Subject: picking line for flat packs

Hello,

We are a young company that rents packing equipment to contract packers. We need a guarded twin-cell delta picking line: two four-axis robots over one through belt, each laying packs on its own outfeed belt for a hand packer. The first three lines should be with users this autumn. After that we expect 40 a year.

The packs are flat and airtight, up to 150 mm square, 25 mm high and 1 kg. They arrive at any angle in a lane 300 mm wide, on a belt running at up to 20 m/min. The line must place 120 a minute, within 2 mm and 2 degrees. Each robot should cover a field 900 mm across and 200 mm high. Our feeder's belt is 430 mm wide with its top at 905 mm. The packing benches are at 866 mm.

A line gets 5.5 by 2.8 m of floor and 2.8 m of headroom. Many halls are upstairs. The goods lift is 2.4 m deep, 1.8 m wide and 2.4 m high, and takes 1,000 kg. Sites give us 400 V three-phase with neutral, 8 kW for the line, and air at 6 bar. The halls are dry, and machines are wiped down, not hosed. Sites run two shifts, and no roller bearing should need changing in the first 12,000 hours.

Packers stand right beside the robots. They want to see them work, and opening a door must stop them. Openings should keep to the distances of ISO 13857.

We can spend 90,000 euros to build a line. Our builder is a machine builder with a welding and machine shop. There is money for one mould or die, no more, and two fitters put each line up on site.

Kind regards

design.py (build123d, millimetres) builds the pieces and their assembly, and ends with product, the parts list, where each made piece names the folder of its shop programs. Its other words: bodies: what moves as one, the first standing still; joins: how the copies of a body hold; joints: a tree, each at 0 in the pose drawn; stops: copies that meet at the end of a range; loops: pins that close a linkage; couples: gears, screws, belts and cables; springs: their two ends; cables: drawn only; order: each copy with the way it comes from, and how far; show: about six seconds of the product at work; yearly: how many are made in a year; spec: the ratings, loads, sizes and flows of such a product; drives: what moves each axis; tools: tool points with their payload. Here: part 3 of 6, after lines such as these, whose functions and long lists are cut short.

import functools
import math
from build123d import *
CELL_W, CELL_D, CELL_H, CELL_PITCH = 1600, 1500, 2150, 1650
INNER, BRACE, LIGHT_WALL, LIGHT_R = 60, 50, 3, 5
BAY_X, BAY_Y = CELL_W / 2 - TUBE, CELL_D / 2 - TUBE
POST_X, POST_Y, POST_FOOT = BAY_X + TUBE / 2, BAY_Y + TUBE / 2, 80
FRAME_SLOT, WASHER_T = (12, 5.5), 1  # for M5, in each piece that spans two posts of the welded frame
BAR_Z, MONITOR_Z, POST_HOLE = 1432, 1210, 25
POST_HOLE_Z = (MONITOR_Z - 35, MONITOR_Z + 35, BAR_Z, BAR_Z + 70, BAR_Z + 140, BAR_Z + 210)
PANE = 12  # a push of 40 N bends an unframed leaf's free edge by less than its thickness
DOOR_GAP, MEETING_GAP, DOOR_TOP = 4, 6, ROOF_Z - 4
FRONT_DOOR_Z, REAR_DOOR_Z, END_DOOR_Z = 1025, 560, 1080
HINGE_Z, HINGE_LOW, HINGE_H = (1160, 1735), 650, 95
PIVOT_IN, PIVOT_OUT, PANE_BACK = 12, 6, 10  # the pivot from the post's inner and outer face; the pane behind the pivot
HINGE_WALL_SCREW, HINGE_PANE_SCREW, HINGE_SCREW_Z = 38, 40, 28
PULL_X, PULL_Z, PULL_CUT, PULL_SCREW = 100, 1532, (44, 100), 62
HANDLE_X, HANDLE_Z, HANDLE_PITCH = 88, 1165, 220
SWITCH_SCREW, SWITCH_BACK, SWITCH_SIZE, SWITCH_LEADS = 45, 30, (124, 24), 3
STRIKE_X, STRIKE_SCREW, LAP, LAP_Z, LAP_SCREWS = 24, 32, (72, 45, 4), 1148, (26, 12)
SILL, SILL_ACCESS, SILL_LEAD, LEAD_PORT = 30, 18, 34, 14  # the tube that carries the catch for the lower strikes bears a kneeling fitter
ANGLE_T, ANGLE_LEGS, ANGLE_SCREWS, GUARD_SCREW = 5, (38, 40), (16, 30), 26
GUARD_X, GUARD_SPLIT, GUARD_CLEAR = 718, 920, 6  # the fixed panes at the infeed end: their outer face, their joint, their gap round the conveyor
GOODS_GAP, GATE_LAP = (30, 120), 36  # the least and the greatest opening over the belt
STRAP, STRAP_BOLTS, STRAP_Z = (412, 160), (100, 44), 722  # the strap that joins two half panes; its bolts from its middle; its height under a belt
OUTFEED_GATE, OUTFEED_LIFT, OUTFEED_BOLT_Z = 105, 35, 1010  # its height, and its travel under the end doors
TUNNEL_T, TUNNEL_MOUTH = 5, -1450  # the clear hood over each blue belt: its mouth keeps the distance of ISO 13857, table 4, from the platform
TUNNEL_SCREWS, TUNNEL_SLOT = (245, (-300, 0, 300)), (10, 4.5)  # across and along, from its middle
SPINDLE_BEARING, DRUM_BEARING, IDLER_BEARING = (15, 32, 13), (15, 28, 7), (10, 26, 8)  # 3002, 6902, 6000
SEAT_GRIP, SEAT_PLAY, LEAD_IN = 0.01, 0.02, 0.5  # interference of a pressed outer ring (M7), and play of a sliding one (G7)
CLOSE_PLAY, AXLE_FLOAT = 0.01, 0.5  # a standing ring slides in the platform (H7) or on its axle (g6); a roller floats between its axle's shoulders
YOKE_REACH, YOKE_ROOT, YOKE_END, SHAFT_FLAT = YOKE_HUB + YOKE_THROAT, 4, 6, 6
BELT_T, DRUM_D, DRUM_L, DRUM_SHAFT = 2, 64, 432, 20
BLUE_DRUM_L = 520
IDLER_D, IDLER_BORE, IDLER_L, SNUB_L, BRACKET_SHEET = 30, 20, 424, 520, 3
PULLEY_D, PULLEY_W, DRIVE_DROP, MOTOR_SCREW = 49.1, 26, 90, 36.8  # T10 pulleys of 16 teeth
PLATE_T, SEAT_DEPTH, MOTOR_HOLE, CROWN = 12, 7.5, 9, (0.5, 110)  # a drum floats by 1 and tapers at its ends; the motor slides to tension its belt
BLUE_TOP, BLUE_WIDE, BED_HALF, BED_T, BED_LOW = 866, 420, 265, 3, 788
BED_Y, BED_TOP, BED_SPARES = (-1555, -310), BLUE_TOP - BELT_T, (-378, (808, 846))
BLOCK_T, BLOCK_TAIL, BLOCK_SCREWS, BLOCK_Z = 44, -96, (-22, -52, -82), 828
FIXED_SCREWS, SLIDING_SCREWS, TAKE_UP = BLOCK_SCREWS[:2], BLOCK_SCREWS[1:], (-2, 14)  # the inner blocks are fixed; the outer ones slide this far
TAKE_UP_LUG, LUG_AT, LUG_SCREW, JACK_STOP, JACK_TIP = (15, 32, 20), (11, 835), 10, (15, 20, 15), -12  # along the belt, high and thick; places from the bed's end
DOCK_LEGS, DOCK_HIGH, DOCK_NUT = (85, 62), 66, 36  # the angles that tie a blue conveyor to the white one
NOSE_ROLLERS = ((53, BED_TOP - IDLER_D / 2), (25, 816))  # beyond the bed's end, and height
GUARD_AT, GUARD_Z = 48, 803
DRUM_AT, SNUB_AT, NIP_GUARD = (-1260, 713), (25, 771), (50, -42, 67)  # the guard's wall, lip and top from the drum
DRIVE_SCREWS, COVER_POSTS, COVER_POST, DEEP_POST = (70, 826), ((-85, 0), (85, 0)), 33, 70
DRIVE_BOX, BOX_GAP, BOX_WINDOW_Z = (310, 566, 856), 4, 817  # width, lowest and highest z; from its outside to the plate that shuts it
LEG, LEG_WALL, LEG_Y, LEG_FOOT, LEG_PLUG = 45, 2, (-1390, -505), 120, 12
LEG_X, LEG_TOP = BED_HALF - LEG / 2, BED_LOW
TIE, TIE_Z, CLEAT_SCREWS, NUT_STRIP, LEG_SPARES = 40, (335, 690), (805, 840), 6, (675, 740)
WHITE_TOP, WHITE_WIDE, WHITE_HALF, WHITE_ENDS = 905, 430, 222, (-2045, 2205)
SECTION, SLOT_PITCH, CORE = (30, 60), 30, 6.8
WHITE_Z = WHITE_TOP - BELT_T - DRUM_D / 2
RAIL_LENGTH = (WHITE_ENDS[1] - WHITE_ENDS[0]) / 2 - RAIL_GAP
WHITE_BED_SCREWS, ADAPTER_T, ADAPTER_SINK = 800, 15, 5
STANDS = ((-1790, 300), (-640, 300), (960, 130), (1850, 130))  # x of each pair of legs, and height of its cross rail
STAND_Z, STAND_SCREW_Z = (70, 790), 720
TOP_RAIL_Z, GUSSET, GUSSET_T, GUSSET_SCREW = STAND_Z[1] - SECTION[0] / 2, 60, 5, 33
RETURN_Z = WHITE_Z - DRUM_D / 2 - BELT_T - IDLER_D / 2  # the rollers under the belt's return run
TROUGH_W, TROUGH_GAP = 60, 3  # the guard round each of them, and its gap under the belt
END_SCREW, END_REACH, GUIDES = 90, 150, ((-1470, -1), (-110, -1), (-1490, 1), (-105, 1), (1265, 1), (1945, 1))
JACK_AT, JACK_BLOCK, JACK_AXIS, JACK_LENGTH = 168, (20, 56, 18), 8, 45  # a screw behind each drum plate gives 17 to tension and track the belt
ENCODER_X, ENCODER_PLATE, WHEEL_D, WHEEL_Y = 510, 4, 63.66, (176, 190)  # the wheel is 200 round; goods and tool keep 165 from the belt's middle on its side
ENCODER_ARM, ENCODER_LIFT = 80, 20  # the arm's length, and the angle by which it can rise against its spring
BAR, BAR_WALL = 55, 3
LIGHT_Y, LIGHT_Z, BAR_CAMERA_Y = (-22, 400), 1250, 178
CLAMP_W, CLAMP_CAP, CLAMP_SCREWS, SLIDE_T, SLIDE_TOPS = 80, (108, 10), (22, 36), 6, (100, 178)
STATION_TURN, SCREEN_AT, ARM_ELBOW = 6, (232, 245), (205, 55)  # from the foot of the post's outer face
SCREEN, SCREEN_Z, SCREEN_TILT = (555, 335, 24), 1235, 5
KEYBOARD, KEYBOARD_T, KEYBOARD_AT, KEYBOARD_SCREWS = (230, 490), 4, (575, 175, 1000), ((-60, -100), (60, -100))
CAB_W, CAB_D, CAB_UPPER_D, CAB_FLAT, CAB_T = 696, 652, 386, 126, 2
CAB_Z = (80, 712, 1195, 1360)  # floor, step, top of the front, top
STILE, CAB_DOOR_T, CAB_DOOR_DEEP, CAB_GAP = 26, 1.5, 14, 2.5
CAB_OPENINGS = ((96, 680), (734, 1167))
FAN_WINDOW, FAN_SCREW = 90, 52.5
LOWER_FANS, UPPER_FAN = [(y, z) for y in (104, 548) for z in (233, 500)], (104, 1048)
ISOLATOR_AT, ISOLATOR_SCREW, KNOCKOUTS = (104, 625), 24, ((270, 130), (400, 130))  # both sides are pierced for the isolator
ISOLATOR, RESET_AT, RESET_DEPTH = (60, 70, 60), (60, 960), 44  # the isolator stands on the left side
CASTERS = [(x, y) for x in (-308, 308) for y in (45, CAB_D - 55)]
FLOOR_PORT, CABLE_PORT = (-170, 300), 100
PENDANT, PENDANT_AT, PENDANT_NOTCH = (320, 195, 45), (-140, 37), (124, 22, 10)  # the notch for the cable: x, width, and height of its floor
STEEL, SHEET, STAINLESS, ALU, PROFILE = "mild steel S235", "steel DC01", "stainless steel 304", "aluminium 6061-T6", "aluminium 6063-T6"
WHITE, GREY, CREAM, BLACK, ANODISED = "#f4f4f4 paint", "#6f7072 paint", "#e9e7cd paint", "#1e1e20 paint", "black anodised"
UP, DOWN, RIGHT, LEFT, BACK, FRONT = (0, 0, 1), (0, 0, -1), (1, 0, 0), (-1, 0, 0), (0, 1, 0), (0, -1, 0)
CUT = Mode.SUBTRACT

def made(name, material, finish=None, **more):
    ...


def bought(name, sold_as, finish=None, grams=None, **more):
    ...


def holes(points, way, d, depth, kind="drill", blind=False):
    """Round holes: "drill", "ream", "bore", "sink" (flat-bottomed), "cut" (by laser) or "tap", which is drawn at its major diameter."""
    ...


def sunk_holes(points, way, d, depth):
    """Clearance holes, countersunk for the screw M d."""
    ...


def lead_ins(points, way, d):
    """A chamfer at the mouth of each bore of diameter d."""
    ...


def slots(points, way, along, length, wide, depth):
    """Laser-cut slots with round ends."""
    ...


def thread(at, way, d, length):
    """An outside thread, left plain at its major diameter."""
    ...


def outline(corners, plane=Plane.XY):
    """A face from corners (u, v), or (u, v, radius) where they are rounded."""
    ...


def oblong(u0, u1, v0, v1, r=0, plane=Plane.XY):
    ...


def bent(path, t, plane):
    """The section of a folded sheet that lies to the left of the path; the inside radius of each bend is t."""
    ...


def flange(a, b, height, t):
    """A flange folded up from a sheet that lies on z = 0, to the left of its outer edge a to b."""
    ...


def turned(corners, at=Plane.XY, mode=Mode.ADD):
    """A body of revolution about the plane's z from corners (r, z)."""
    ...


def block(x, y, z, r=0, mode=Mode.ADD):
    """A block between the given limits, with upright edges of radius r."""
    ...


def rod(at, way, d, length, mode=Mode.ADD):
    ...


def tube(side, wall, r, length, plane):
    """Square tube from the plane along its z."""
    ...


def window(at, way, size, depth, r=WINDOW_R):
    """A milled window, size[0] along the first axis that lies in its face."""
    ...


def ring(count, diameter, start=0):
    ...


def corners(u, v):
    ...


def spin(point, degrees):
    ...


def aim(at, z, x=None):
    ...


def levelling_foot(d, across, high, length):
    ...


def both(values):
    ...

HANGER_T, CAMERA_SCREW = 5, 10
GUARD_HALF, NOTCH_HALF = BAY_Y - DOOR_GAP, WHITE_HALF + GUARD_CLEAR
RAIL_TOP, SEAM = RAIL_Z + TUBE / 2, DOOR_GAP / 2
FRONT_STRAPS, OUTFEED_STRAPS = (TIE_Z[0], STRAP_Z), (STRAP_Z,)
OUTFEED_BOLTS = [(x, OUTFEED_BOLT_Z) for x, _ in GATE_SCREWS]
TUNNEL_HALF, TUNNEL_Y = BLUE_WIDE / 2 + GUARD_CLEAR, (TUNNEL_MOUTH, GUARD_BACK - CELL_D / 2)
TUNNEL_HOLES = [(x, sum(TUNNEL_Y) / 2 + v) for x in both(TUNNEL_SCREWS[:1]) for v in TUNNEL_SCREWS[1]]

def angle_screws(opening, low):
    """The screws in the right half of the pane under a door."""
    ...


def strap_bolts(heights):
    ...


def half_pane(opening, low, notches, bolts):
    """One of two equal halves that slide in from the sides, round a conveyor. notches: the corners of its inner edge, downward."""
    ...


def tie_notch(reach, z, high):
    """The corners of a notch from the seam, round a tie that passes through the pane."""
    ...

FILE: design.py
@made("Rear guard", "PC", "clear")
def make_rear_guard():
    with BuildPart() as part:
        block(both([BAY_X - DOOR_GAP]), (RAIL_TOP + DOOR_GAP, REAR_DOOR_Z - DOOR_GAP), (0, PANE), 3)
        slots([(s * x, z, 0) for s in (-1, 1) for x, z in angle_screws(BAY_X, REAR_DOOR_Z)], UP, RIGHT, *FRAME_SLOT, PANE)
    return part.part


@made("Outfeed guard", "PC", "clear")
def make_outfeed_guard():
    """It shuts the line's last end from the lower rail to the sill, round the white conveyor and its stretcher."""
    under, stretcher = RETURN_Z + IDLER_D / 2 - GUARD_CLEAR, tie_notch(SECTION[1] / 2, STANDS[0][1] + SECTION[0], SECTION[0])
    with BuildPart() as part:
        half_pane(BAY_Y, END_DOOR_Z, [(NOTCH_HALF, under, 6), (SEAM, under, 3), *stretcher], strap_bolts(OUTFEED_STRAPS) + OUTFEED_BOLTS)
    return part.part


@made("Outfeed gate", "PC", "clear")
def make_outfeed_gate():
    """It is set as high as the infeed gate. For goods taller than its travel it comes off, and the site adds a tunnel."""
    low = WHITE_TOP + GOODS_GAP[0]
    with BuildPart() as part:
        block(both([NOTCH_HALF + GATE_LAP]), (low, low + OUTFEED_GATE), (0, PANE), 3)
        slots([(x, z - OUTFEED_LIFT / 2, 0) for x, z in OUTFEED_BOLTS], UP, BACK, OUTFEED_LIFT + 5.5, 5.5, PANE)
    return part.part


@made("Guard strap", "PC", "clear")
def make_guard_strap():
    """Bolted over the seam of two half panes. At a blue conveyor one shuts the notch between the side ties, and one the gap under the belt."""
    with BuildPart() as part:
        block(both([STRAP[0] / 2]), both([STRAP[1] / 2]), (0, PANE), 3)
        slots([(x, z, 0) for x, z in corners(*STRAP_BOLTS)], UP, BACK, *FRAME_SLOT, PANE)
    return part.part


@made("Belt tunnel", "PET", "clear")  # the clear sheet grade, PET-G
def make_belt_tunnel():
    """A hood over the blue belt, from the front guard outward. Its flanges stand on the bed, to each side of the belt."""
    top, edge = BED_TOP + GOODS_GAP[1] + TUNNEL_T, BED_HALF - BED_T
    half = [(edge, BED_TOP + TUNNEL_T), (TUNNEL_HALF + TUNNEL_T, BED_TOP + TUNNEL_T), (TUNNEL_HALF + TUNNEL_T, top)]
    with BuildPart() as part:
        extrude(bent(half + [(-x, z) for x, z in half[::-1]], TUNNEL_T, Plane.XZ.offset(-TUNNEL_Y[1])), TUNNEL_Y[1] - TUNNEL_Y[0])
        slots([(x, y, BED_TOP) for x, y in TUNNEL_HOLES], UP, BACK, *TUNNEL_SLOT, TUNNEL_T)
    return part.part

@made("Guard angle", STEEL, WHITE)
def make_guard_angle():
    """Its heel is the origin: one leg lies on the post along x, the other carries a pane or a sill along y."""
    with BuildPart() as part:
        extrude(bent([(0, ANGLE_LEGS[1]), (0, 0), (ANGLE_LEGS[0], 0)], ANGLE_T, Plane.XY), 15, both=True)
        holes([(u, 0, 0) for u in ANGLE_SCREWS], BACK, 5.5, ANGLE_T)
        holes([(0, GUARD_SCREW, 0)], RIGHT, 5, ANGLE_T, "tap")
    return part.part


def sill(opening):
    """Its screws go in through the upper wall, and bear on slots in the lower one."""
    half, screws = opening - DOOR_GAP, both([opening - GUARD_SCREW])
    with BuildPart() as part:
        tube(SILL, LIGHT_WALL, LIGHT_R, 2 * half, Plane.YZ.offset(-half))
        holes([(x, 0, SILL / 2) for x in screws], DOWN, SILL_ACCESS, LIGHT_WALL)
        for x in screws:
            window((x, 0, -SILL / 2), UP, FRAME_SLOT, LIGHT_WALL, FRAME_SLOT[1] / 2)
        holes([(x, 0, SILL / 2) for x in both([SWITCH_SCREW])], DOWN, 4, LIGHT_WALL, "tap")
    return part.part


@made("Long sill", STEEL, WHITE)
def make_long_sill():
    return sill(BAY_X)


@made("Short sill", STEEL, WHITE)
def make_short_sill():
    return sill(BAY_Y)


@made("Lap plate", STEEL, GREY)
def make_lap_plate():
    """Screwed inside one rear door, it lies behind the other and keeps their long edges level."""
    with BuildPart() as part:
        block(both([LAP[0] / 2]), both([LAP[1] / 2]), (0, LAP[2]), 3)
        holes([(x, y, 0) for x, y in corners(*LAP_SCREWS)], UP, 5, LAP[2], "tap")
    return part.part


# A hinge is drawn about its pin: the door lies toward +x, the outside toward -y.
DOOR_HINGE, KNUCKLE = f"wall-to-glass door hinge 95, for {PANE} mm panes, with 90 degree stop", 25


@bought("Hinge wall leaf", DOOR_HINGE, "#55565a paint", 150)
def make_hinge_wall_leaf():
    half = HINGE_H / 2
    with BuildPart() as part:
        block((-PIVOT_IN, 3 - PIVOT_IN), (-16, HINGE_WALL_SCREW + 12), (-half, half))
        block((-PIVOT_IN, -2), (-16, -8), (-half, half))
        for s in (-1, 1):
            extrude(outline([(-PIVOT_IN, -6), (6, -6, 5.9), (6, 6, 5.9), (-PIVOT_IN, 6)], Plane.XY.offset(s * KNUCKLE)), s * (half - KNUCKLE))
        rod((0, 0, -KNUCKLE), UP, 5.9, 2 * KNUCKLE)
        holes([(-PIVOT_IN, HINGE_WALL_SCREW, z) for z in both([HINGE_SCREW_Z])], RIGHT, 5.5, 3)
    return part.part


@bought("Hinge door leaf", DOOR_HINGE, "#8c8d90 paint", 240)
def make_hinge_door_leaf():
    with BuildPart() as part:
        block((7, 68), (-2, PANE_BACK), both([HINGE_H / 2]))
        rod((0, 0, 0.05 - KNUCKLE), UP, 12, 2 * KNUCKLE - 0.1)
        block((0, 8), (-2, 6), both([KNUCKLE - 0.05]))
        rod((0, 0, -KNUCKLE), UP, 6, 2 * KNUCKLE, CUT)
        seam = lambda grow: oblong(7 - 2 * grow, 32 + grow, -KNUCKLE - grow, KNUCKLE + grow, 0, Plane.XZ.offset(2))
        extrude(seam(1.5) - seam(0), -1, mode=CUT)  # round the knuckle's block
        holes([(HINGE_PANE_SCREW, PANE_BACK, z) for z in both([HINGE_SCREW_Z])], FRONT, 6, 10.5, "tap")
    return part.part


@bought("Flush pull", "recessed door pull 95 x 145", "#a9aaad paint", 130)
def make_flush_pull():
    wide, high = PULL_CUT[0] / 2 - 0.5, PULL_CUT[1] / 2 - 0.5
    with BuildPart() as part:
        block((-47.5, 47.5), (-72.5, 72.5), (0, 7), 4)
        block((-wide, wide), (-high, high), (-20, 0), 6)
        block((2 - wide, wide - 2), (2 - high, high - 2), (-18, 7), 4, CUT)
        block((-2, 2), both([high - 1]), (-18, -4))  # a rib for the fingers
        for x, y in corners(41, 66):  # the face plate's rivets
            turned([(0, 0), (2.5, 0), (1.5, 0.8), (0, 0.8)], Plane((x, y, 7)))
        holes([(0, y, 0) for y in both([PULL_SCREW])], UP, 4, 6, "tap")
    return part.part


@bought("Bar handle", f"bar handle 22 x 375, posts at {HANDLE_PITCH}", "#6a6b6e paint", 330)
def make_bar_handle():
    with BuildPart() as part:
        rod((0, -187.5, 55), BACK, 22, 375)
        for y in both([HANDLE_PITCH / 2]):
            turned([(0, 0), (13, 0), (13, 8), (7, 10), (7, 50), (0, 50)], Plane((0, y, 0)))
        holes([(0, y, 0) for y in both([HANDLE_PITCH / 2])], UP, 6, 14, "tap")
    return part.part


CLIP_T, CLIP_BACK = 1.5, 4


@bought("Door strike", f"strike for {PANE} mm panes with coded magnet, screwed through the pane", "#3c3d40 paint", 35, material=STEEL)
def make_door_strike():
    with BuildPart() as part:
        block((-17, 17), (-CLIP_T, PANE + CLIP_BACK), (-CLIP_T, 42))
        block((-17, 17), (0, PANE), (0, 42), mode=CUT)
        holes([(0, -CLIP_T, STRIKE_SCREW)], BACK, 4.5, CLIP_T)
        holes([(0, PANE, STRIKE_SCREW)], BACK, 4, CLIP_BACK, "tap")
    return part.part


@bought("Door switch", "double magnetic catch with coded safety switch, two channels, for wiring in series, 24 V", "#3c3d40 paint", 140)
def make_door_switch():
    face = PANE_BACK - PIVOT_OUT + PANE + CLIP_BACK
    with BuildPart() as part:
        block(both([SWITCH_SIZE[0] / 2]), (face - SWITCH_BACK, 14), (-SWITCH_SIZE[1], 0), 2)
        holes([(x, 0, 0) for x in both([SWITCH_SCREW])], DOWN, 4.5, SWITCH_SIZE[1])
    return part.part


# ------------------------------------------------------------------ Rollers and drives of the conveyors
# Rollers are drawn along z about their middle.
DRUM_WALL, DISC_T, GUARD_T = 4, 10, 1.5
BLUE_PLATE, WHITE_PLATE = BED_HALF, WHITE_HALF  # inner faces of the plates that carry a drum
CROWN_START = DRUM_L / 2 - CROWN[1]  # from a drum's middle to its tapers


def drum_shell(length):
    end, r, bore = length / 2, DRUM_D / 2, DRUM_D / 2 - DRUM_WALL
    with BuildPart() as part:
        turned([(bore, DISC_T - end), (bore + 1, DISC_T - end), (bore + 1, -end), (r - CROWN[0], -end), (r, -CROWN_START), (r, CROWN_START), (r - CROWN[0], end), (bore + 1, end), (bore + 1, end - DISC_T), (bore, end - DISC_T)])
    return part.part


@made("Drum shell", STEEL, "zinc steel")
def make_drum_shell():
    return drum_shell(DRUM_L)


@made("Blue drum shell", STEEL, "zinc steel")
def make_blue_drum_shell():
    """Its discs lie close to the bearings, so that the belt's pull hardly bends the shaft at their welds."""
    return drum_shell(BLUE_DRUM_L)


@made("Drum disc", STEEL, "zinc steel")
def make_drum_disc():
    r = DRUM_D / 2 - DRUM_WALL + 0.96
    with BuildPart() as part:
        turned([(0, 0), (r - 0.5, 0), (r, 0.5), (r, DISC_T), (0, DISC_T)])
        holes([(0, 0, DISC_T)], DOWN, DRUM_SHAFT + 0.1, DISC_T, "bore")
    return part.part


def drum_shaft(plate, driven=True):
    r, seat, journal = DRUM_SHAFT / 2, DRUM_BEARING[0] / 2 + 0.005, plate + SEAT_DEPTH + 1.5
    tip = plate + PLATE_T + 2 + PULLEY_W if driven else journal
    end = [(seat, journal - 1), (6.985, journal), (6.985, tip - 0.5), (6.5, tip)] if driven else [(seat, tip - 0.5), (seat - 0.5, tip)]
    with BuildPart() as part:
        turned([(0, -journal), (seat - 0.5, -journal), (seat, 0.5 - journal), (seat, -plate), (r - 0.5, -plate), (r, 0.5 - plate), (r, plate - 0.5), (r - 0.5, plate), (seat, plate), *end, (0, tip)])
        if driven:
            block((SHAFT_FLAT, 8), (-5, 5), (tip - PULLEY_W + 2, tip), mode=CUT)  # flat for the pulley's screw
    return part.part


@made("Blue drum shaft", STEEL, "zinc steel")
def make_blue_drum_shaft():
    return drum_shaft(BLUE_PLATE)


@made("Head drum shaft", STEEL, "zinc steel")
def make_head_drum_shaft():
    return drum_shaft(WHITE_PLATE)


@made("Tail drum shaft", STEEL, "zinc steel")
def make_tail_drum_shaft():
    return drum_shaft(WHITE_PLATE, driven=False)


IDLER_SEAT, SNUB_SEAT = (length / 2 - IDLER_BEARING[2] for length in (IDLER_L, SNUB_L))
NOSE_HALF = BED_HALF - BED_T - BLOCK_T


def idler_tube(shoulder):
    end, r, seat = shoulder + IDLER_BEARING[2], IDLER_D / 2, (IDLER_BEARING[1] - SEAT_GRIP) / 2
    with BuildPart() as part:
        turned([(IDLER_BORE / 2, -shoulder), (seat, -shoulder), (seat, 0.4 - end), (seat + 0.4, -end), (r, -end), (r, end), (seat + 0.4, end), (seat, end - 0.4), (seat, shoulder), (IDLER_BORE / 2, shoulder)])
    return part.part


@made("Idler tube", STEEL, "zinc steel")
def make_idler_tube():
    return idler_tube(IDLER_SEAT)


@made("Snub tube", STEEL, "zinc steel")
def make_snub_tube():
    """It takes the belt's whole pull, so its bearings lie close to the plates."""
    return idler_tube(SNUB_SEAT)


def idler_axle(bearing_at, half):
    seat, shoulder = (IDLER_BEARING[0] - CLOSE_PLAY) / 2, bearing_at - AXLE_FLOAT / 2
    side = [(6, shoulder), (seat, shoulder), (seat, half - 0.4), (seat - 0.4, half), (0, half)]
    with BuildPart() as part:
        turned([(r, -z) for r, z in side[::-1]] + side)
        for s in (-1, 1):
            holes([(0, 0, s * half)], (0, 0, -s), 6, 14, "tap", blind=True)
    return part.part


@made("Nose axle", "stainless steel 303")
def make_nose_axle():
    return idler_axle(IDLER_SEAT, NOSE_HALF)


@made("Snub axle", "stainless steel 303")
def make_snub_axle():
    return idler_axle(SNUB_SEAT, BED_HALF)


@made("Return axle", "stainless steel 303")
def make_return_axle():
    return idler_axle(IDLER_SEAT, WHITE_HALF)


GEARMOTOR = "three-phase geared motor 90 W 400 V, 10:1, 140 rpm, 5 N m"


@bought("Gearmotor case", GEARMOTOR, "#9a9c9f paint", 3900)
def make_gearmotor_case():
    with BuildPart() as part:
        block((-45, 45), (-45, 45), (-72, 0), 8)
        turned([(0, -72), (43, -72), (43, -200, 8), (0, -200)])
        block((-22, 22), (-62, -30), (-140, -90), 3)  # terminal box
        rod((0, 0, 0), DOWN, 14.1, 40, CUT)
        holes([(x, y, 0) for x, y in corners(MOTOR_SCREW, MOTOR_SCREW)], DOWN, 6, 14, "tap")
    return part.part


@bought("Gearmotor shaft", GEARMOTOR, "steel", 100)
def make_gearmotor_shaft():
    tip = PLATE_T + 2 + PULLEY_W
    with BuildPart() as part:
        rod((0, 0, -39.95), UP, 13.98, tip + 39.95)
        block((SHAFT_FLAT, 8), (-5, 5), (tip - PULLEY_W + 2, tip), mode=CUT)
    return part.part


@bought("Toothed pulley", "flanged timing pulley T10, 16 teeth, bore 14", "aluminium", 105, material=ALU)
def make_toothed_pulley():
    with BuildPart() as part:
        turned([(7, 0), (PULLEY_D / 2 + 3, 0), (PULLEY_D / 2 + 3, 1), (PULLEY_D / 2, 1), (PULLEY_D / 2, 18), (PULLEY_D / 2 + 3, 18), (PULLEY_D / 2 + 3, 19), (16, 19), (16, PULLEY_W), (7, PULLEY_W)])
        holes([(16, 0, PULLEY_W - 3.5)], LEFT, 5, 10, "tap")
    return part.part


def belt_face(wheels, t):
    """A belt of thickness t round wheels (u, v, radius), taken anticlockwise; a wheel of negative radius presses on its outside."""
    def loop(grow):
        round_, touch = [(Vector(u, v), r + grow if r > 0 else r - t + grow) for u, v, r in wheels], []
        for (p, a), (q, b) in zip(round_, round_[1:] + round_[:1]):
            out = (q - p).normalized().rotate(Axis.Z, -math.degrees(math.acos((a - b) / (q - p).length)))
            touch.append((p + out * a, q + out * b))
        edges = []
        for (_, arrive), (leave, on) in zip(touch[-1:] + touch, touch):
            edges += [Edge.make_tangent_arc(leave, (leave - on).normalized(), arrive), Edge.make_line(leave, on)]
        return Wire(edges)
    return Face(loop(t), [loop(0)])


@bought("Toothed belt", "timing belt 16 T10 340", "black rubber", 28, material="rubber CR")
def make_toothed_belt():
    with BuildPart() as part:
        extrude(belt_face([(0, 0, PULLEY_D / 2), (0, -DRIVE_DROP, PULLEY_D / 2)], 2), 16, dir=UP)
    return part.part


def drum_seat(motor):
    """In a plate that lies on z = 0 with its inner face down: the drum's bearing, and the gearmotor below it."""
    holes([(0, 0, 0)], UP, DRUM_BEARING[1] + SEAT_PLAY, SEAT_DEPTH, "bore", blind=True)
    lead_ins([(0, 0, 0)], UP, DRUM_BEARING[1] + SEAT_PLAY)
    holes([(0, 0, 0)], UP, 24, PLATE_T, "sink")
    if motor:
        holes([(0, -DRIVE_DROP, 0)], UP, 20, PLATE_T)
        holes([(x, y - DRIVE_DROP, 0) for x, y in corners(MOTOR_SCREW, MOTOR_SCREW)], UP, MOTOR_HOLE, PLATE_T)


def drive_guard(u, v, deep):
    """A folded box, open toward +z, that hides a toothed belt."""
    t = GUARD_T
    with BuildPart() as part:
        block((u[0] + 3 * t, u[1] - 3 * t), (v[0] + 3 * t, v[1] - 3 * t), (0, t))
        edge = [(u[0], v[0]), (u[1], v[0]), (u[1], v[1]), (u[0], v[1])]
        for a, b in zip(edge, edge[1:] + edge[:1]):
            step = (Vector(*b) - Vector(*a)).normalized() * (3 * t)
            flange(tuple(Vector(*a) + step), tuple(Vector(*b) - step), deep + t, t)
    return part.part


# ------------------------------------------------------------------ Blue outfeed conveyor
@made("Slider bed", STAINLESS)
def make_slider_bed():
    path = [(BED_HALF - 22, BED_LOW), (BED_HALF, BED_LOW), (BED_HALF, BED_TOP), (-BED_HALF, BED_TOP), (-BED_HALF, BED_LOW), (22 - BED_HALF, BED_LOW)]
    with BuildPart() as part:
        extrude(bent(path, BED_T, Plane.XZ.offset(-BED_Y[1])), BED_Y[1] - BED_Y[0])
        for s in (-1, 1):
            side, inward = s * BED_HALF, (-s, 0, 0)
            slots([(side, BED_Y[0] - u - sum(TAKE_UP) / 2, BLOCK_Z) for u in SLIDING_SCREWS], inward, BACK, TAKE_UP[1] - TAKE_UP[0] + 8.5, 8.5, BED_T)
            holes([(side, BED_Y[1] + u, BLOCK_Z) for u in FIXED_SCREWS] + [(side, BED_SPARES[0], z) for z in BED_SPARES[1]], inward, 8.5, BED_T, "cut")
            holes([(side, DRUM_AT[0] + u, DRIVE_SCREWS[1]) for u in both(DRIVE_SCREWS[:1])] + [(side, y, z) for y in LEG_Y for z in CLEAT_SCREWS], inward, 6.6, BED_T, "cut")
        holes([(x, y, BED_TOP) for x, y in TUNNEL_HOLES], DOWN, 4, BED_T, "tap")  # for the tunnel
    return part.part


@made("Roller block", ALU)
def make_roller_block():
    """x runs out from the bed's end; y is the height over the floor."""
    tongue = (BED_LOW + 2 * BED_T + 1, BED_TOP - 2 * BED_T - 1)
    with BuildPart() as part:
        extrude(outline([(BLOCK_TAIL, tongue[0], 4), (GUARD_AT, tongue[0]), (GUARD_AT, 818, 10), (67, 838, 4), (67, BED_TOP - 1, 6), (10, BED_TOP - 1), (0, tongue[1], 10), (BLOCK_TAIL, tongue[1], 4)]), BLOCK_T / 2, both=True)
        holes([(x, z, BLOCK_T / 2) for x, z in NOSE_ROLLERS], DOWN, 6.6, BLOCK_T)
        holes([(x, BLOCK_Z, BLOCK_T / 2) for x in BLOCK_SCREWS], DOWN, 8, BLOCK_T, "tap")
        holes([(GUARD_AT, GUARD_Z, 0)], LEFT, 5, 10, "tap", blind=True)
        for s in (-1, 1):  # for a take-up lug or a docking angle
            holes([(LUG_AT[0], LUG_AT[1] + v, s * BLOCK_T / 2) for v in both([LUG_SCREW])], (0, 0, -s), 5, 12, "tap", blind=True)
    return part.part


@made("Take-up lug", ALU)
def make_take_up_lug():
    """On the side of each outer roller block. Its jack screw pushes against the stop on the bed, to tension and track the belt."""
    long, high, thick = TAKE_UP_LUG
    with BuildPart() as part:
        Box(long, high, thick)
        holes([(0, y, thick / 2) for y in both([LUG_SCREW])], DOWN, 5.5, thick)
        holes([(long / 2, 0, 0)], LEFT, 6, long, "tap")
    return part.part


@made("Jack stop", STAINLESS)
def make_jack_stop():
    with BuildPart() as part:
        Box(*JACK_STOP)
    return part.part


DOCK_GAP, BLOCK_FACE = -WHITE_HALF - BED_Y[1], BED_HALF - BED_T


@made("Docking angle", STAINLESS)
def make_docking_angle():
    """Its heel is the origin: one leg lies on an inner roller block along x, the other on the white conveyor's rail along y. It fits either side."""
    t = BRACKET_SHEET
    with BuildPart() as part:
        extrude(bent([(0, DOCK_LEGS[1]), (0, 0), (DOCK_LEGS[0], 0)], t, Plane.XY), DOCK_HIGH / 2, both=True)
        holes([(DOCK_GAP - LUG_AT[0], 0, z) for z in both([LUG_SCREW])], BACK, 5.5, t, "cut")
        slots([(DOCK_GAP - NOSE_ROLLERS[0][0], 0, 0)], BACK, UP, 42, 13, t)  # clears the roller's screw
        slots([(0, DOCK_NUT + u, 0) for u in both([SLOT_PITCH / 2])], RIGHT, UP, DOCK_HIGH - 12, 6.6, t)
    return part.part


@made("Nose guard", STAINLESS)
def make_nose_guard():
    with BuildPart() as part:
        block(both([BED_HALF - BED_T]), (-26, 10), (0, 2), 3)
        holes([(x, 0, 0) for x in both([NOSE_HALF + BLOCK_T / 2])], UP, 5.5, 2, "cut")
        with BuildSketch(), Locations([(x, -12) for x in (-155, 0, 155)]):
            SlotOverall(18, 7, rotation=90)
        extrude(amount=2, mode=CUT)
    return part.part


SNUBS = [(u, SNUB_AT[1] - DRUM_AT[1]) for u in both(SNUB_AT[:1])]
PLATE_SCREWS = [(u, DRIVE_SCREWS[1] - DRUM_AT[1]) for u in both(DRIVE_SCREWS[:1])]


def centre_plate(side):
    """It shuts the back of its box from the front leg on; side is that of the conveyor, and the drive is on the left."""
    ends = (LEG_Y[0] + LEG / 2 + 1.5 - DRUM_AT[0], DRIVE_BOX[0] / 2 - BOX_GAP)
    with BuildPart() as part:
        block([side * u for u in ends], (DRIVE_BOX[1] + BOX_GAP - DRUM_AT[1], 130), (0, PLATE_T), 3)
        drum_seat(motor=side < 0)
        holes([(x, y, 0) for x, y in SNUBS], UP, 6.6, PLATE_T)
        holes([(x, y, 0) for x, y in PLATE_SCREWS], UP, 6, PLATE_T, "tap")
        holes([(x, y, 0) for x, y in COVER_POSTS], UP, 5.5, PLATE_T)
    return part.part


@made("Centre drive plate", ALU)
def make_centre_drive_plate():
    return centre_plate(-1)


@made("Centre bearing plate", ALU)
def make_centre_bearing_plate():
    return centre_plate(1)


@made("Nip guard", STAINLESS)
def make_nip_guard():
    """Drawn about the drum, with x along it. It keeps fingers from where the belt runs on, and shares the boxes' screws."""
    (wall, low, top), t, tab = NIP_GUARD, GUARD_T, COVER_POSTS[1][0]
    with BuildPart() as part:
        extrude(bent([(wall + t, top), (wall + t, low), (15, low)][::-1], t, Plane.YZ), BED_HALF - 2 * t, both=True)
        for s in (-1, 1):
            extrude(bent([(s * (BED_HALF - 3 * t), wall), (s * BED_HALF, wall), (s * BED_HALF, tab + 10)][::s], t, Plane.XY), 15, both=True)
            holes([(s * BED_HALF, tab, 0)], (-s, 0, 0), 5.5, t, "cut")
    return part.part


def blue_box(post):
    return drive_guard(both([DRIVE_BOX[0] / 2]), [z - DRUM_AT[1] for z in DRIVE_BOX[1:]], PLATE_T + post - 4)


@made("Bearing box", STAINLESS)
def make_bearing_box():
    box, v = blue_box(COVER_POST), BOX_WINDOW_Z - DRUM_AT[1]
    with BuildPart() as part:
        add(box)
        extrude(oblong(v - 12, v + 12, 12, 32, 1, Plane.YZ.offset(DRIVE_BOX[0] / 2)), -GUARD_T, mode=CUT)
    return part.part


@made("Drive box", STAINLESS)
def make_drive_box():
    return blue_box(DEEP_POST)


BLUE_WHEELS = [(BED_Y[1] + NOSE_ROLLERS[0][0], NOSE_ROLLERS[0][1], IDLER_D / 2), *[(BED_Y[0] - u, z, IDLER_D / 2) for u, z in NOSE_ROLLERS],
               (DRUM_AT[0] - SNUB_AT[0], SNUB_AT[1], -IDLER_D / 2), (*DRUM_AT, DRUM_D / 2), (DRUM_AT[0] + SNUB_AT[0], SNUB_AT[1], -IDLER_D / 2)]


@bought("Blue belt", f"polyurethane conveyor belt {BLUE_WIDE} wide, spliced endless in place", "#2347b5 rubber", 2900, material="TPU")
def make_blue_belt():
    with BuildPart() as part:
        extrude(Plane.YZ * belt_face(BLUE_WHEELS, BELT_T), BLUE_WIDE / 2, both=True)
    return part.part


def stand_tube(side, length, spares=()):
    with BuildPart() as part:
        tube(side, LEG_WALL, 2 * LEG_WALL, length, Plane.XY)
        for z in spares:
            for s in (-1, 1):
                holes([(s * side / 2, 0, z)], (-s, 0, 0), 6.6, LEG_WALL)
    return part.part


@made("Stand leg", STAINLESS)
def make_stand_leg():
    return stand_tube(LEG, LEG_TOP - LEG_FOOT, [z - LEG_FOOT for z in LEG_SPARES])


@made("Stand cross tie", STAINLESS)
def make_stand_cross_tie():
    return stand_tube(TIE, 2 * LEG_X - LEG)


@made("Stand side tie", STAINLESS)
def make_stand_side_tie():
    return stand_tube(TIE, LEG_Y[1] - LEG_Y[0] - LEG)


@made("Leg plug", STAINLESS)
def make_leg_plug():
    with BuildPart() as part:
        block(both([LEG / 2]), both([LEG / 2]), (0, LEG_PLUG), 4)
        holes([(0, 0, LEG_PLUG)], DOWN, 12, LEG_PLUG, "tap")
    return part.part


@made("Leg cleat", STAINLESS)
def make_leg_cleat():
    with BuildPart() as part:
        block((-16, 16), (LEG_TOP - 40, CLEAT_SCREWS[1] + 12), (0, 3), 3)
        holes([(0, z, 0) for z in CLEAT_SCREWS], UP, 6.6, 3, "cut")
    return part.part


@made("Nut strip", STAINLESS)
def make_nut_strip():
    with BuildPart() as part:
        block((-10, 10), (CLEAT_SCREWS[0] - 9, CLEAT_SCREWS[1] + 9), (0, NUT_STRIP), 3)
        holes([(0, z, 0) for z in CLEAT_SCREWS], UP, 6, NUT_STRIP, "tap")
    return part.part


@bought("Stand foot", "levelling foot M12 x 150, base 80", "stainless steel", 450, material=STAINLESS)
def make_stand_foot():
    return levelling_foot(12, 80, 22, 160)


# ------------------------------------------------------------------ White through conveyor
SLOT_LIP, SLOT_MOUTH, SLOT_WIDE, SLOT_DEEP = 2.2, 8.2, 16.5, 9
CORES = both([SLOT_PITCH / 2])


def profile_bar(length):
    """Slotted profile 30 x 60 along z, with six slots of 8 and two cores for M8."""
    w, h = SECTION[0] / 2, SECTION[1] / 2
    half = [(0, SLOT_MOUTH / 2), (SLOT_LIP, SLOT_MOUTH / 2), (SLOT_LIP, SLOT_WIDE / 2), (5.4, SLOT_WIDE / 2), (SLOT_DEEP, 4.5)]
    slot = [(-1, SLOT_MOUTH / 2), *half[1:]]
    slot += [(u, -v) for u, v in slot[::-1]]
    block((-w, w), (-h, h), (0, length), 2)
    mouths = [((s * w, y, 0), (-s, 0, 0)) for s in (-1, 1) for y in CORES] + [((0, s * h, 0), (0, -s, 0)) for s in (-1, 1)]
    extrude([outline(slot, Plane(at, x_dir=way, z_dir=UP)) for at, way in mouths], length, mode=CUT)
    extrude(outline([(0, -7), (11, -3), (11, 3), (0, 7), (-11, 3), (-11, -3)]), length, mode=CUT)
    for y in CORES:
        rod((0, y, 0), UP, CORE, length, CUT)


def tap_cores(length):
    for end in (0, 1):
        holes([(0, y, end * length) for y in CORES], DOWN if end else UP, 8, 22, "tap")


@made("Side rail", PROFILE)
def make_side_rail():
    with BuildPart() as part:
        profile_bar(RAIL_LENGTH)
    return part.part


CROSS_LENGTH, CROSS_LEVELS = 2 * (WHITE_HALF - SECTION[0]), sorted({z for _, z in STANDS})
STRETCHER = STANDS[1][0] - STANDS[0][0] + SECTION[1]


@made("Profile leg", PROFILE)
def make_profile_leg():
    with BuildPart() as part:
        profile_bar(STAND_Z[1] - STAND_Z[0])
        tap_cores(STAND_Z[1] - STAND_Z[0])
        holes([(SECTION[0] / 2, y, z - STAND_Z[0]) for y in CORES for z in CROSS_LEVELS], LEFT, 8.2, SECTION[0])
    return part.part


@made("Cross rail", PROFILE)
def make_cross_rail():
    with BuildPart() as part:
        profile_bar(CROSS_LENGTH)
        tap_cores(CROSS_LENGTH)
    return part.part


@made("Stretcher", PROFILE)
def make_stretcher():
    with BuildPart() as part:
        profile_bar(STRETCHER)
        holes([(SECTION[0] / 2, y, z) for y in CORES for z in (SLOT_PITCH / 2, STRETCHER - SLOT_PITCH / 2)], LEFT, 6.6, SECTION[0])
    return part.part


@made("Foot adapter", ALU)
def make_foot_adapter():
    with BuildPart() as part:
        block(both([SECTION[0] / 2]), both([SECTION[1] / 2]), (0, ADAPTER_T), 2)
        holes([(0, y, 0) for y in CORES], UP, 9, ADAPTER_T)
        holes([(0, y, 0) for y in CORES], UP, 15, ADAPTER_SINK, "sink")
        holes([(0, 0, 0)], UP, 12, ADAPTER_T, "tap")
    return part.part


@bought("Conveyor foot", "levelling foot M12 x 60, base 80", "stainless steel", 380, material=STAINLESS)
def make_conveyor_foot():
    return levelling_foot(12, 80, 14, STAND_Z[0] - 1)


@bought("Slot nut", f"double slot nut for slot 8, two M6 at {SLOT_PITCH}", "zinc steel", 28)
def make_slot_nut():
    """Drawn under the profile's face, which is z = 0."""
    with BuildPart() as part:
        extrude(outline([(-3.9, -0.5), (-3.9, -SLOT_LIP), (-8, -SLOT_LIP), (-8, -5.2), (-4.5, -8.5), (4.5, -8.5), (8, -5.2), (8, -SLOT_LIP), (3.9, -SLOT_LIP), (3.9, -0.5)], Plane.YZ), SLOT_PITCH / 2 + 9, both=True)
        holes([(x, 0, -0.5) for x in both([SLOT_PITCH / 2])], DOWN, 6, 8, "tap")
    return part.part


@bought("Gusset", f"die-cast corner bracket {GUSSET} x {GUSSET} x 28 for slot 8", "aluminium", 55, material="aluminium A380")
def make_gusset():
    """Its legs lie along x and y."""
    with BuildPart() as part:
        extrude(outline([(0, 0), (GUSSET, 0), (GUSSET, 10), (10, GUSSET), (0, GUSSET)]), 14, both=True)
        block((GUSSET_T, GUSSET), (GUSSET_T, GUSSET), (-11, 11), mode=CUT)
        holes([(GUSSET_SCREW + u, 0, 0) for u in CORES], BACK, 6.6, GUSSET_T)
        holes([(0, GUSSET_SCREW + u, 0) for u in CORES], RIGHT, 6.6, GUSSET_T)
    return part.part


RAIL_SLOTS = [WHITE_Z + v for v in CORES]
LEG_SCREWS, SPLICE_SCREWS = [(u, STAND_SCREW_Z + v) for u in CORES for v in CORES], [(x + u, v) for x in both([45]) for u in CORES for v in CORES]
BED_SHEET, TROUGH_SCREWS = 2, corners(CORES[1], WHITE_HALF - SECTION[0] / 2)


@made("White bed", STAINLESS)
def make_white_bed():
    half, top, low = CROSS_LENGTH / 2, WHITE_TOP - BELT_T, RAIL_SLOTS[1] - 14
    with BuildPart() as part:
        extrude(bent([(half, low), (half, top), (-half, top), (-half, low)], BED_SHEET, Plane.YZ), RAIL_LENGTH / 2 - 1, both=True)
        for s in (-1, 1):
            holes([(x + u, s * half, RAIL_SLOTS[1]) for x in both([WHITE_BED_SCREWS]) for u in CORES], (0, -s, 0), 6.6, BED_SHEET, "cut")
    return part.part


@made("Leg plate", ALU)
def make_leg_plate():
    with BuildPart() as part:
        block((-32, 32), (STAND_SCREW_Z - 35, RAIL_SLOTS[1] + 11), (0, 5), 4)
        holes([(x, z, 0) for x in CORES for z in RAIL_SLOTS] + [(x, z, 0) for x, z in (*LEG_SCREWS, (0, RETURN_Z))], UP, 6.6, 5, "cut")
    return part.part


@made("Roller guard", STAINLESS)
def make_roller_guard():
    """A trough round a return roller, on the tops of its legs; the leg plates shut its ends."""
    half, top = TROUGH_W / 2, RETURN_Z + IDLER_D / 2 - TROUGH_GAP - STAND_Z[1]
    with BuildPart() as part:
        extrude(bent([(-half, top), (-half, 0), (half, 0), (half, top)], GUARD_T, Plane.XZ), WHITE_HALF - 1, both=True)
        holes([(x, y, 0) for x, y in TROUGH_SCREWS], UP, 9, GUARD_T, "cut")
    return part.part


@made("Splice plate", ALU)
def make_splice_plate():
    with BuildPart() as part:
        block((-85, 85), (-27, 27), (0, 5), 4)
        holes([(x, y, 0) for x, y in SPLICE_SCREWS], UP, 6.6, 5, "cut")
    return part.part


END_SCREWS = [(END_SCREW + u, v) for u in CORES for v in CORES]


@made("End plate", ALU, "#5a5b5e paint")
def make_end_plate():
    r = DRUM_D / 2 + BELT_T
    with BuildPart() as part:
        extrude(outline([(-r, -r, r - 0.5), (END_REACH, -r, 4), (END_REACH, r, 4), (-r, r, r - 0.5)]), PLATE_T)
        drum_seat(motor=False)
        holes([(x, y, 0) for x, y in END_SCREWS], UP, 6.6, PLATE_T)
    return part.part


@made("Jack block", ALU, "#5a5b5e paint")
def make_jack_block():
    long, high, thick = JACK_BLOCK
    with BuildPart() as part:
        block(both([long / 2]), both([high / 2]), (0, thick), 2)
        holes([(0, y, thick) for y in CORES], DOWN, 6.6, thick)
        holes([(long / 2, 0, JACK_AXIS)], LEFT, 6, long, "tap")
    return part.part


HEAD_POSTS = ((-50, -41), (50, -41))


@made("Head drive plate", ALU, "#5a5b5e paint")
def make_head_drive_plate():
    r = DRUM_D / 2 + BELT_T
    with BuildPart() as part:
        extrude(outline([(60, r, 30), (-END_REACH, r, 4), (-END_REACH, -r, 4), (-60, -r, 10), (-60, -DRIVE_DROP - 48, 8), (60, -DRIVE_DROP - 48, 8)]), PLATE_T)
        drum_seat(motor=True)
        holes([(-x, y, 0) for x, y in END_SCREWS], UP, 6.6, PLATE_T)
        holes([(x, y, 0) for x, y in HEAD_POSTS], UP, 5.5, PLATE_T)
    return part.part


@made("Head drive box", STAINLESS)
def make_head_drive_box():
    return drive_guard((-63, 63), (-DRIVE_DROP - 50, DRUM_D / 2 + 3), COVER_POST - 1)


@bought("White belt", f"polyurethane conveyor belt {WHITE_WIDE} wide, spliced endless in place", "#ececf2 rubber", 8600, material="TPU")
def make_white_belt():
    with BuildPart() as part:
        extrude(Plane.XZ * belt_face([(x, WHITE_Z, DRUM_D / 2) for x in WHITE_ENDS], BELT_T), WHITE_WIDE / 2, both=True)
    return part.part


@made("Belt guide", STAINLESS)
def make_belt_guide():
    """Drawn on the rail's outer face at its upper slot: y is up, z is outward."""
    top = WHITE_TOP - RAIL_SLOTS[1] + 6
    with BuildPart() as part:
        extrude(bent([(top, -22), (top, BRACKET_SHEET), (-14, BRACKET_SHEET)], BRACKET_SHEET, Plane.YZ), 45, both=True)
        holes([(x, 0, 0) for x in CORES], UP, 6.6, 3, "cut")
    return part.part


# The encoder is drawn about its arm's pivot, with the plate's inner face on z = 0; the wheel trails toward +x.
WHEEL_RISE, ENCODER_SCREW = WHITE_TOP + WHEEL_D / 2 - 0.2 - RAIL_SLOTS[1], 30  # the arm's spring presses the tyre 0.2 into the belt
ENCODER_BASE, ENCODER_BAR, ENCODER_CAN, ENCODER_FOOT = 14, (20, 8), (48, 52), ENCODER_X + ENCODER_ARM
BELT_ENCODER = "belt encoder 2000 pulses, 24 V, with rubber-tyred 200 mm measuring wheel, on a swinging arm whose torsion spring presses with 10 N"


@made("Encoder plate", STAINLESS)
def make_encoder_plate():
    with BuildPart() as part:
        block((-40, 40), (-14, WHEEL_RISE + 26), (0, ENCODER_PLATE), 4)
        holes([(x, 0, 0) for x in CORES], UP, 6.6, ENCODER_PLATE, "cut")
        holes([(x, WHEEL_RISE, 0) for x in both([ENCODER_SCREW])], UP, 4.5, ENCODER_PLATE, "cut")
    return part.part

@bought("Encoder base", BELT_ENCODER, "#303032 paint", 120)
def make_encoder_base():
    face, (wide, thick) = -ENCODER_BASE, ENCODER_BAR
    with BuildPart() as part:  # the spring lies inside it
        block(both([ENCODER_SCREW + 7]), (-14, 26), (face, 0), 6)
        turned([(0, face), (5, face), (5, face - thick - 0.1), (8, face - thick - 0.1), (8, face - thick - 2), (0, face - thick - 2)])
        rod(spin((25, wide / 2 + 3, face), ENCODER_LIFT), DOWN, 6, thick)  # the arm's upper stop
        holes([(x, 0, 0) for x in both([ENCODER_SCREW])], DOWN, 4, 10, "tap")
    return part.part


@bought("Encoder body", BELT_ENCODER, "#303032 paint", 300)
def make_encoder_body():
    face, (wide, thick) = -ENCODER_BASE - 0.05, ENCODER_BAR
    with BuildPart() as part:
        block((-wide / 2, ENCODER_ARM), both([wide / 2]), (face - thick, face), wide / 2)
        turned([(0, -thick), (ENCODER_CAN[0] / 2, -thick), (ENCODER_CAN[0] / 2, ENCODER_CAN[1], 5), (0, ENCODER_CAN[1])], Plane((ENCODER_ARM, 0, face)))
        for x, deep in ((0, thick), (ENCODER_ARM, 28)):
            rod((x, 0, face - thick), UP, 10.1, deep, CUT)
    return part.part


@bought("Measuring wheel", BELT_ENCODER, "#77787b paint", 70)
def make_measuring_wheel():
    (far, near), tip = (y - WHITE_HALF for y in WHEEL_Y), 27.9 - ENCODER_BASE - ENCODER_BAR[1]
    with BuildPart() as part:
        turned([(0, tip), (5, tip), (5, near), (WHEEL_D / 2, near), (WHEEL_D / 2, far), (0, far)], Plane((ENCODER_ARM, 0, 0)))
    return part.part


# ------------------------------------------------------------------ Vision bar
BAR_HOLES = [s * POST_Y + v for s in (-1, 1) for v in both([POST_HOLE])]
CLAMP_PLAY, CLAMP_BACK = 0.5, 10


@made("Vision bar", STEEL, WHITE)
def make_vision_bar():
    with BuildPart() as part:
        tube(BAR, BAR_WALL, LIGHT_R, CELL_D, Plane.XZ.offset(-CELL_D / 2))
        holes([(BAR / 2, y, 0) for y in BAR_HOLES], LEFT, 20, BAR_WALL)
        for y in BAR_HOLES:
            window((-BAR / 2, y, 0), RIGHT, FRAME_SLOT, BAR_WALL, FRAME_SLOT[1] / 2)
    return part.part


@made("Bar clamp", ALU, "#e4e4e6 paint")
def make_bar_clamp():
    """Drawn with the open side down on z = 0; y is upright in the line. A knob draws the plate that shuts it against the bar."""
    side = [(CLAMP_W / 2, -44, 3), (CLAMP_W / 2, 44 - CLAMP_CAP[1], 10.5), (CLAMP_CAP[0] / 2, 44 - CLAMP_CAP[1], 3), (CLAMP_CAP[0] / 2, 44, 3)]
    with BuildPart() as part:
        extrude(outline(side + [(-x, y, r) for x, y, r in side[::-1]]), BAR + CLAMP_BACK)
        block(both([CLAMP_W]), both([(BAR + CLAMP_PLAY) / 2]), (0, BAR + CLAMP_PLAY), mode=CUT)
        holes([(x, y, 0) for x, y in corners(*CLAMP_SCREWS)], UP, 6, 15, "tap", blind=True)
        holes([(0, 0, BAR + CLAMP_BACK)], DOWN, 8, CLAMP_BACK - CLAMP_PLAY, "tap")
    return part.part


LIGHT_DROP, LIGHT_SCREW, LIGHT_LENGTH, LIGHT_NECK = LIGHT_Z - BAR_Z, 11, 322, (32, 10)


def light_slide(top):
    with BuildPart() as part:
        extrude(outline([(-22, LIGHT_DROP - 20, 6), (22, LIGHT_DROP - 20, 6), (CLAMP_W / 2, LIGHT_DROP + 30, 6), (CLAMP_W / 2, top, 8), (-CLAMP_W / 2, top, 8), (-CLAMP_W / 2, LIGHT_DROP + 30, 6)]), SLIDE_T)
        slots([(x, top / 2 - 40, 0) for x in both(CLAMP_SCREWS[:1])], UP, BACK, top + 60, 6.6, SLIDE_T)
        holes([(x, LIGHT_DROP, 0) for x in both([LIGHT_SCREW])], UP, 5.5, SLIDE_T, "cut")
    return part.part


@made("Light slide", ALU, "#e4e4e6 paint")
def make_light_slide():
    return light_slide(SLIDE_TOPS[0])


@made("Tall light slide", ALU, "#e4e4e6 paint")
def make_tall_light_slide():
    return light_slide(SLIDE_TOPS[1])


@bought("Clamp knob", "fluted clamping knob 36 with stud M8 x 15", "#e4e4e6 plastic", 25)
def make_clamp_knob():
    with BuildPart() as part:
        turned([(0, 0), (4, 0), (4, 15), (8, 15), (8, 24), (18, 27), (18, 38, 3), (0, 38)])
        for x, y in ring(7, 42):
            rod((x, y, 24), UP, 10, 14, CUT)
        thread((0, 0, 0), UP, 8, 15)
    return part.part


BAR_LIGHT = "LED bar light 320, 24 V 12 W"


def light_section(z):
    return outline([(-14, -22, 3), (14, -22, 3), (22, -10, 3), (22, 12, 3), (12, 22, 3), (-12, 22, 3), (-22, 12, 3), (-22, -10, 3)], Plane.XY.offset(z))


@bought("Bar light", BAR_LIGHT, "#17171a paint", 520)
def make_bar_light():
    with BuildPart() as part:
        rod((0, 0, 0), UP, *LIGHT_NECK)
        extrude(light_section(LIGHT_NECK[1]), LIGHT_LENGTH - LIGHT_NECK[1])
        for x in (-22, 22):
            block((x - 3, x + 3), (-2, 4), (14, LIGHT_LENGTH), mode=CUT)
        block((-3, 3), (19, 22), (14, LIGHT_LENGTH), mode=CUT)
        rod((0, 0, LIGHT_LENGTH), DOWN, 26, 10, CUT)
        holes([(x, 0, 0) for x in both([LIGHT_SCREW])], UP, 5, 12, "tap")
    return part.part


@bought("Bar light cap", BAR_LIGHT, "#f0501a plastic", 15)
def make_bar_light_cap():
    with BuildPart() as part:
        extrude(light_section(LIGHT_LENGTH), 12)
        rod((0, 0, LIGHT_LENGTH), DOWN, 26.08, 10)
    return part.part


CAMERA_DROP, CAMERA_OUT = 62, 34


@made("Camera angle", SHEET, "#e4e4e6 paint")
def make_camera_angle():
    with BuildPart() as part:
        extrude(bent([(-CAMERA_DROP, 60), (-CAMERA_DROP, -BRACKET_SHEET), (46, -BRACKET_SHEET)], BRACKET_SHEET, Plane.YZ), CLAMP_W / 2 - 6, both=True)
        holes([(x, y, -3) for x, y in corners(*CLAMP_SCREWS)], UP, 6.6, 3, "cut")
        holes([(x, -CAMERA_DROP, CAMERA_OUT) for x in both([CAMERA_SCREW])], BACK, 3.4, 3, "cut")
    return part.part


# ------------------------------------------------------------------ Monitor and keyboard tray
SCREEN_PLACE = Pos(*SCREEN_AT, SCREEN_Z) * Rot(0, 0, STATION_TURN) * Rot(0, -SCREEN_TILT, 0) * aim((0, 0, 0), RIGHT, BACK)
KEYBOARD_PLACE = Pos(*KEYBOARD_AT) * Rot(0, 0, STATION_TURN)
VESA = corners(50, 50)  # VESA 100
ARM_MOUNT = [(y, z) for y in both([POST_HOLE]) for z in POST_HOLE_Z[:2]]


@bought("Monitor arm", "wall arm for a monitor (VESA 100) and a keyboard tray, 12 kg, joints locked", "#77787b paint", 3600)
def make_monitor_arm():
    head, tray = (SCREEN_PLACE * Pos(0, 0, -40)).position, (KEYBOARD_PLACE * Pos(0, KEYBOARD_SCREWS[0][1], 0)).position
    with BuildPart() as part:
        extrude(outline([(0, MONITOR_Z - 50), (44, MONITOR_Z - 50, 14), (44, MONITOR_Z + 50, 14), (0, MONITOR_Z + 50)], Plane.XZ), 44, both=True)
        for a, b, low, high in (((52, 0), ARM_ELBOW, 1180, 1212), (ARM_ELBOW, (head.X, head.Y), 1212, 1244), (ARM_ELBOW, (tray.X + 60, tray.Y + 5), 972, 994)):
            run = Vector(*b) - Vector(*a)
            extrude(oblong(-16, run.length + 16, -16, 16, 15, Plane((*a, low), x_dir=run, z_dir=UP)), high - low)
        rod((*ARM_ELBOW, 966), UP, 36, 284)
        extrude(SCREEN_PLACE * oblong(-60, 60, -60, 60, 8), -4)
        extrude(SCREEN_PLACE * oblong(-14, 14, -20, 6, 4), -40)
        extrude(KEYBOARD_PLACE * oblong(-75, 75, KEYBOARD_SCREWS[0][1] - 30, KEYBOARD_SCREWS[0][1] + 30, 6), -8)
        holes([(44, y, z) for y, z in ARM_MOUNT], LEFT, 12, 34, "sink")
        holes([(10, y, z) for y, z in ARM_MOUNT], LEFT, 5.5, 10)
        holes([(SCREEN_PLACE * Pos(x, y, -4)).position for x, y in VESA], Plane(SCREEN_PLACE).z_dir, 4.5, 4)
        holes([(KEYBOARD_PLACE * Pos(x, y, 0)).position for x, y in KEYBOARD_SCREWS], DOWN, 4, 12, "tap")
    return part.part


MONITOR = "24 inch monitor, VESA 100, 24 V 25 W"


@bought("Monitor", MONITOR, "#1c1c1e plastic", 2600)
def make_monitor():
    wide, high, deep = SCREEN
    with BuildPart() as part:
        block(both([wide / 2]), both([high / 2]), (0, deep), 4)
        block(both([wide / 2 - 8]), both([high / 2 - 8]), (deep - 2, deep), mode=CUT)
        holes([(x, y, 0) for x, y in VESA], UP, 4, 10, "tap")
    return part.part


@bought("Monitor screen", MONITOR, "#6d6e71 plastic", 700)
def make_monitor_screen():
    wide, high, deep = SCREEN
    with BuildPart() as part:
        block(both([wide / 2 - 8]), both([high / 2 - 8]), (deep - 2, deep - 0.5))
    return part.part


@made("Keyboard tray", STEEL, BLACK)
def make_keyboard_tray():
    x, y, t = KEYBOARD[0] / 2, KEYBOARD[1] / 2, KEYBOARD_T
    with BuildPart() as part:
        block((-x, x - 2 * t), (2 * t - y, y - 2 * t), (0, t))
        flange((x, 4 * t - y), (x, y - 4 * t), 28, t)
        flange((40, y), (-40, y), 20, t)
        flange((-40, -y), (40, -y), 20, t)
        sunk_holes([(u, v, t) for u, v in KEYBOARD_SCREWS], DOWN, 4, t)
    return part.part


# ------------------------------------------------------------------ Control cabinet
# Its sheets are drawn as they stand: the origin is on the floor under the middle of the front.
CAB_X, CAB_IN, CAB_OPEN, CAB_BEND = CAB_W / 2, CAB_W / 2 - CAB_T, CAB_W / 2 - STILE, 2 * CAB_T
SLOPE = math.degrees(math.atan2(CAB_Z[3] - CAB_Z[2], CAB_UPPER_D - CAB_FLAT))
PENDANT_PLACE = Pos(PENDANT_AT[0], 0, CAB_Z[2]) * Rot(SLOPE, 0, 0) * Pos(0, PENDANT_AT[1], 0)


def cabinet_side(side, shape, stile, fans=()):
    """A side sheet, with the stile of the door frame folded from its front edge."""
    x = side * CAB_X
    path = [(side * CAB_OPEN, 0), (x, 0), (x, 3 * CAB_T)][::side]
    extrude(outline(shape, Plane.YZ.offset(x)), -side * CAB_T)
    extrude(bent(path, CAB_T, Plane.XY.offset(stile[0])), stile[1] - stile[0])
    for y, z in fans:
        extrude(oblong(y - FAN_WINDOW / 2, y + FAN_WINDOW / 2, z - FAN_WINDOW / 2, z + FAN_WINDOW / 2, 2, Plane.YZ.offset(x)), -side * CAB_T, mode=CUT)
        holes([(x, y + u, z + v) for u, v in corners(FAN_SCREW, FAN_SCREW)], LEFT, 4.5, CAB_T, "cut")


LOWER_SIDE = [(CAB_BEND, CAB_Z[0]), (CAB_D, CAB_Z[0]), (CAB_D, CAB_Z[1]), (CAB_BEND, CAB_Z[1])]
UPPER_STILE = (CAB_Z[1], CAB_OPENINGS[1][1] - 0.5)
UPPER_SIDE = [(CAB_BEND, CAB_Z[1]), (CAB_UPPER_D, CAB_Z[1]), (CAB_UPPER_D, CAB_Z[3], 4), (CAB_UPPER_D - CAB_FLAT, CAB_Z[3], 4), (0, CAB_Z[2], 4), (0, UPPER_STILE[1] + 2.5), (3 * CAB_T, UPPER_STILE[1] + 2.5), (3 * CAB_T, UPPER_STILE[1]), (CAB_BEND, UPPER_STILE[1])]


def isolator_holes(side):
    at, way = Vector(side * CAB_X, *ISOLATOR_AT), (-side, 0, 0)
    holes([at], way, 10, CAB_T, "cut")
    holes([at + Vector(0, u, v) for u, v in corners(ISOLATOR_SCREW, ISOLATOR_SCREW)], way, 4.5, CAB_T, "cut")


@made("Lower left side", SHEET, GREY)
def make_lower_left_side():
    with BuildPart() as part:
        cabinet_side(-1, LOWER_SIDE, CAB_Z[:2])
        isolator_holes(-1)
    return part.part


@made("Lower right side", SHEET, GREY)
def make_lower_right_side():
    with BuildPart() as part:
        cabinet_side(1, LOWER_SIDE, CAB_Z[:2], LOWER_FANS)
        isolator_holes(1)
        for y, z in KNOCKOUTS:  # two slits leave each knock-out on two webs
            with BuildSketch(Plane.YZ.offset(CAB_X)), Locations((y, z)):
                Circle(28)
                Circle(26, mode=CUT)
                Rectangle(60, 3, mode=CUT)
            extrude(amount=-CAB_T, mode=CUT)
    return part.part


@made("Upper left side", SHEET, GREY)
def make_upper_left_side():
    with BuildPart() as part:
        cabinet_side(-1, UPPER_SIDE, UPPER_STILE)
        holes([(-CAB_X, *RESET_AT)], RIGHT, 22.5, CAB_T, "cut")
    return part.part


@made("Upper right side", SHEET, GREY)
def make_upper_right_side():
    with BuildPart() as part:
        cabinet_side(1, UPPER_SIDE, UPPER_STILE, [UPPER_FAN])
    return part.part


def deck(deep, lip, port):
    """A floor on z = 0 with the rail of the door frame folded up from its front edge."""
    block(both([CAB_IN]), (CAB_BEND, deep - CAB_T), (0, CAB_T))
    flange((0.5 - CAB_OPEN, 0), (CAB_OPEN - 0.5, 0), lip, CAB_T)
    holes([(*port, 0)], UP, CABLE_PORT, CAB_T, "cut")


@made("Cabinet floor", SHEET, GREY)
def make_cabinet_floor():
    with BuildPart() as part:
        deck(CAB_D, CAB_OPENINGS[0][0] - CAB_Z[0], FLOOR_PORT)
        holes([(x, y, 0) for x, y in CASTERS], UP, 13, CAB_T, "cut")
    return part.part
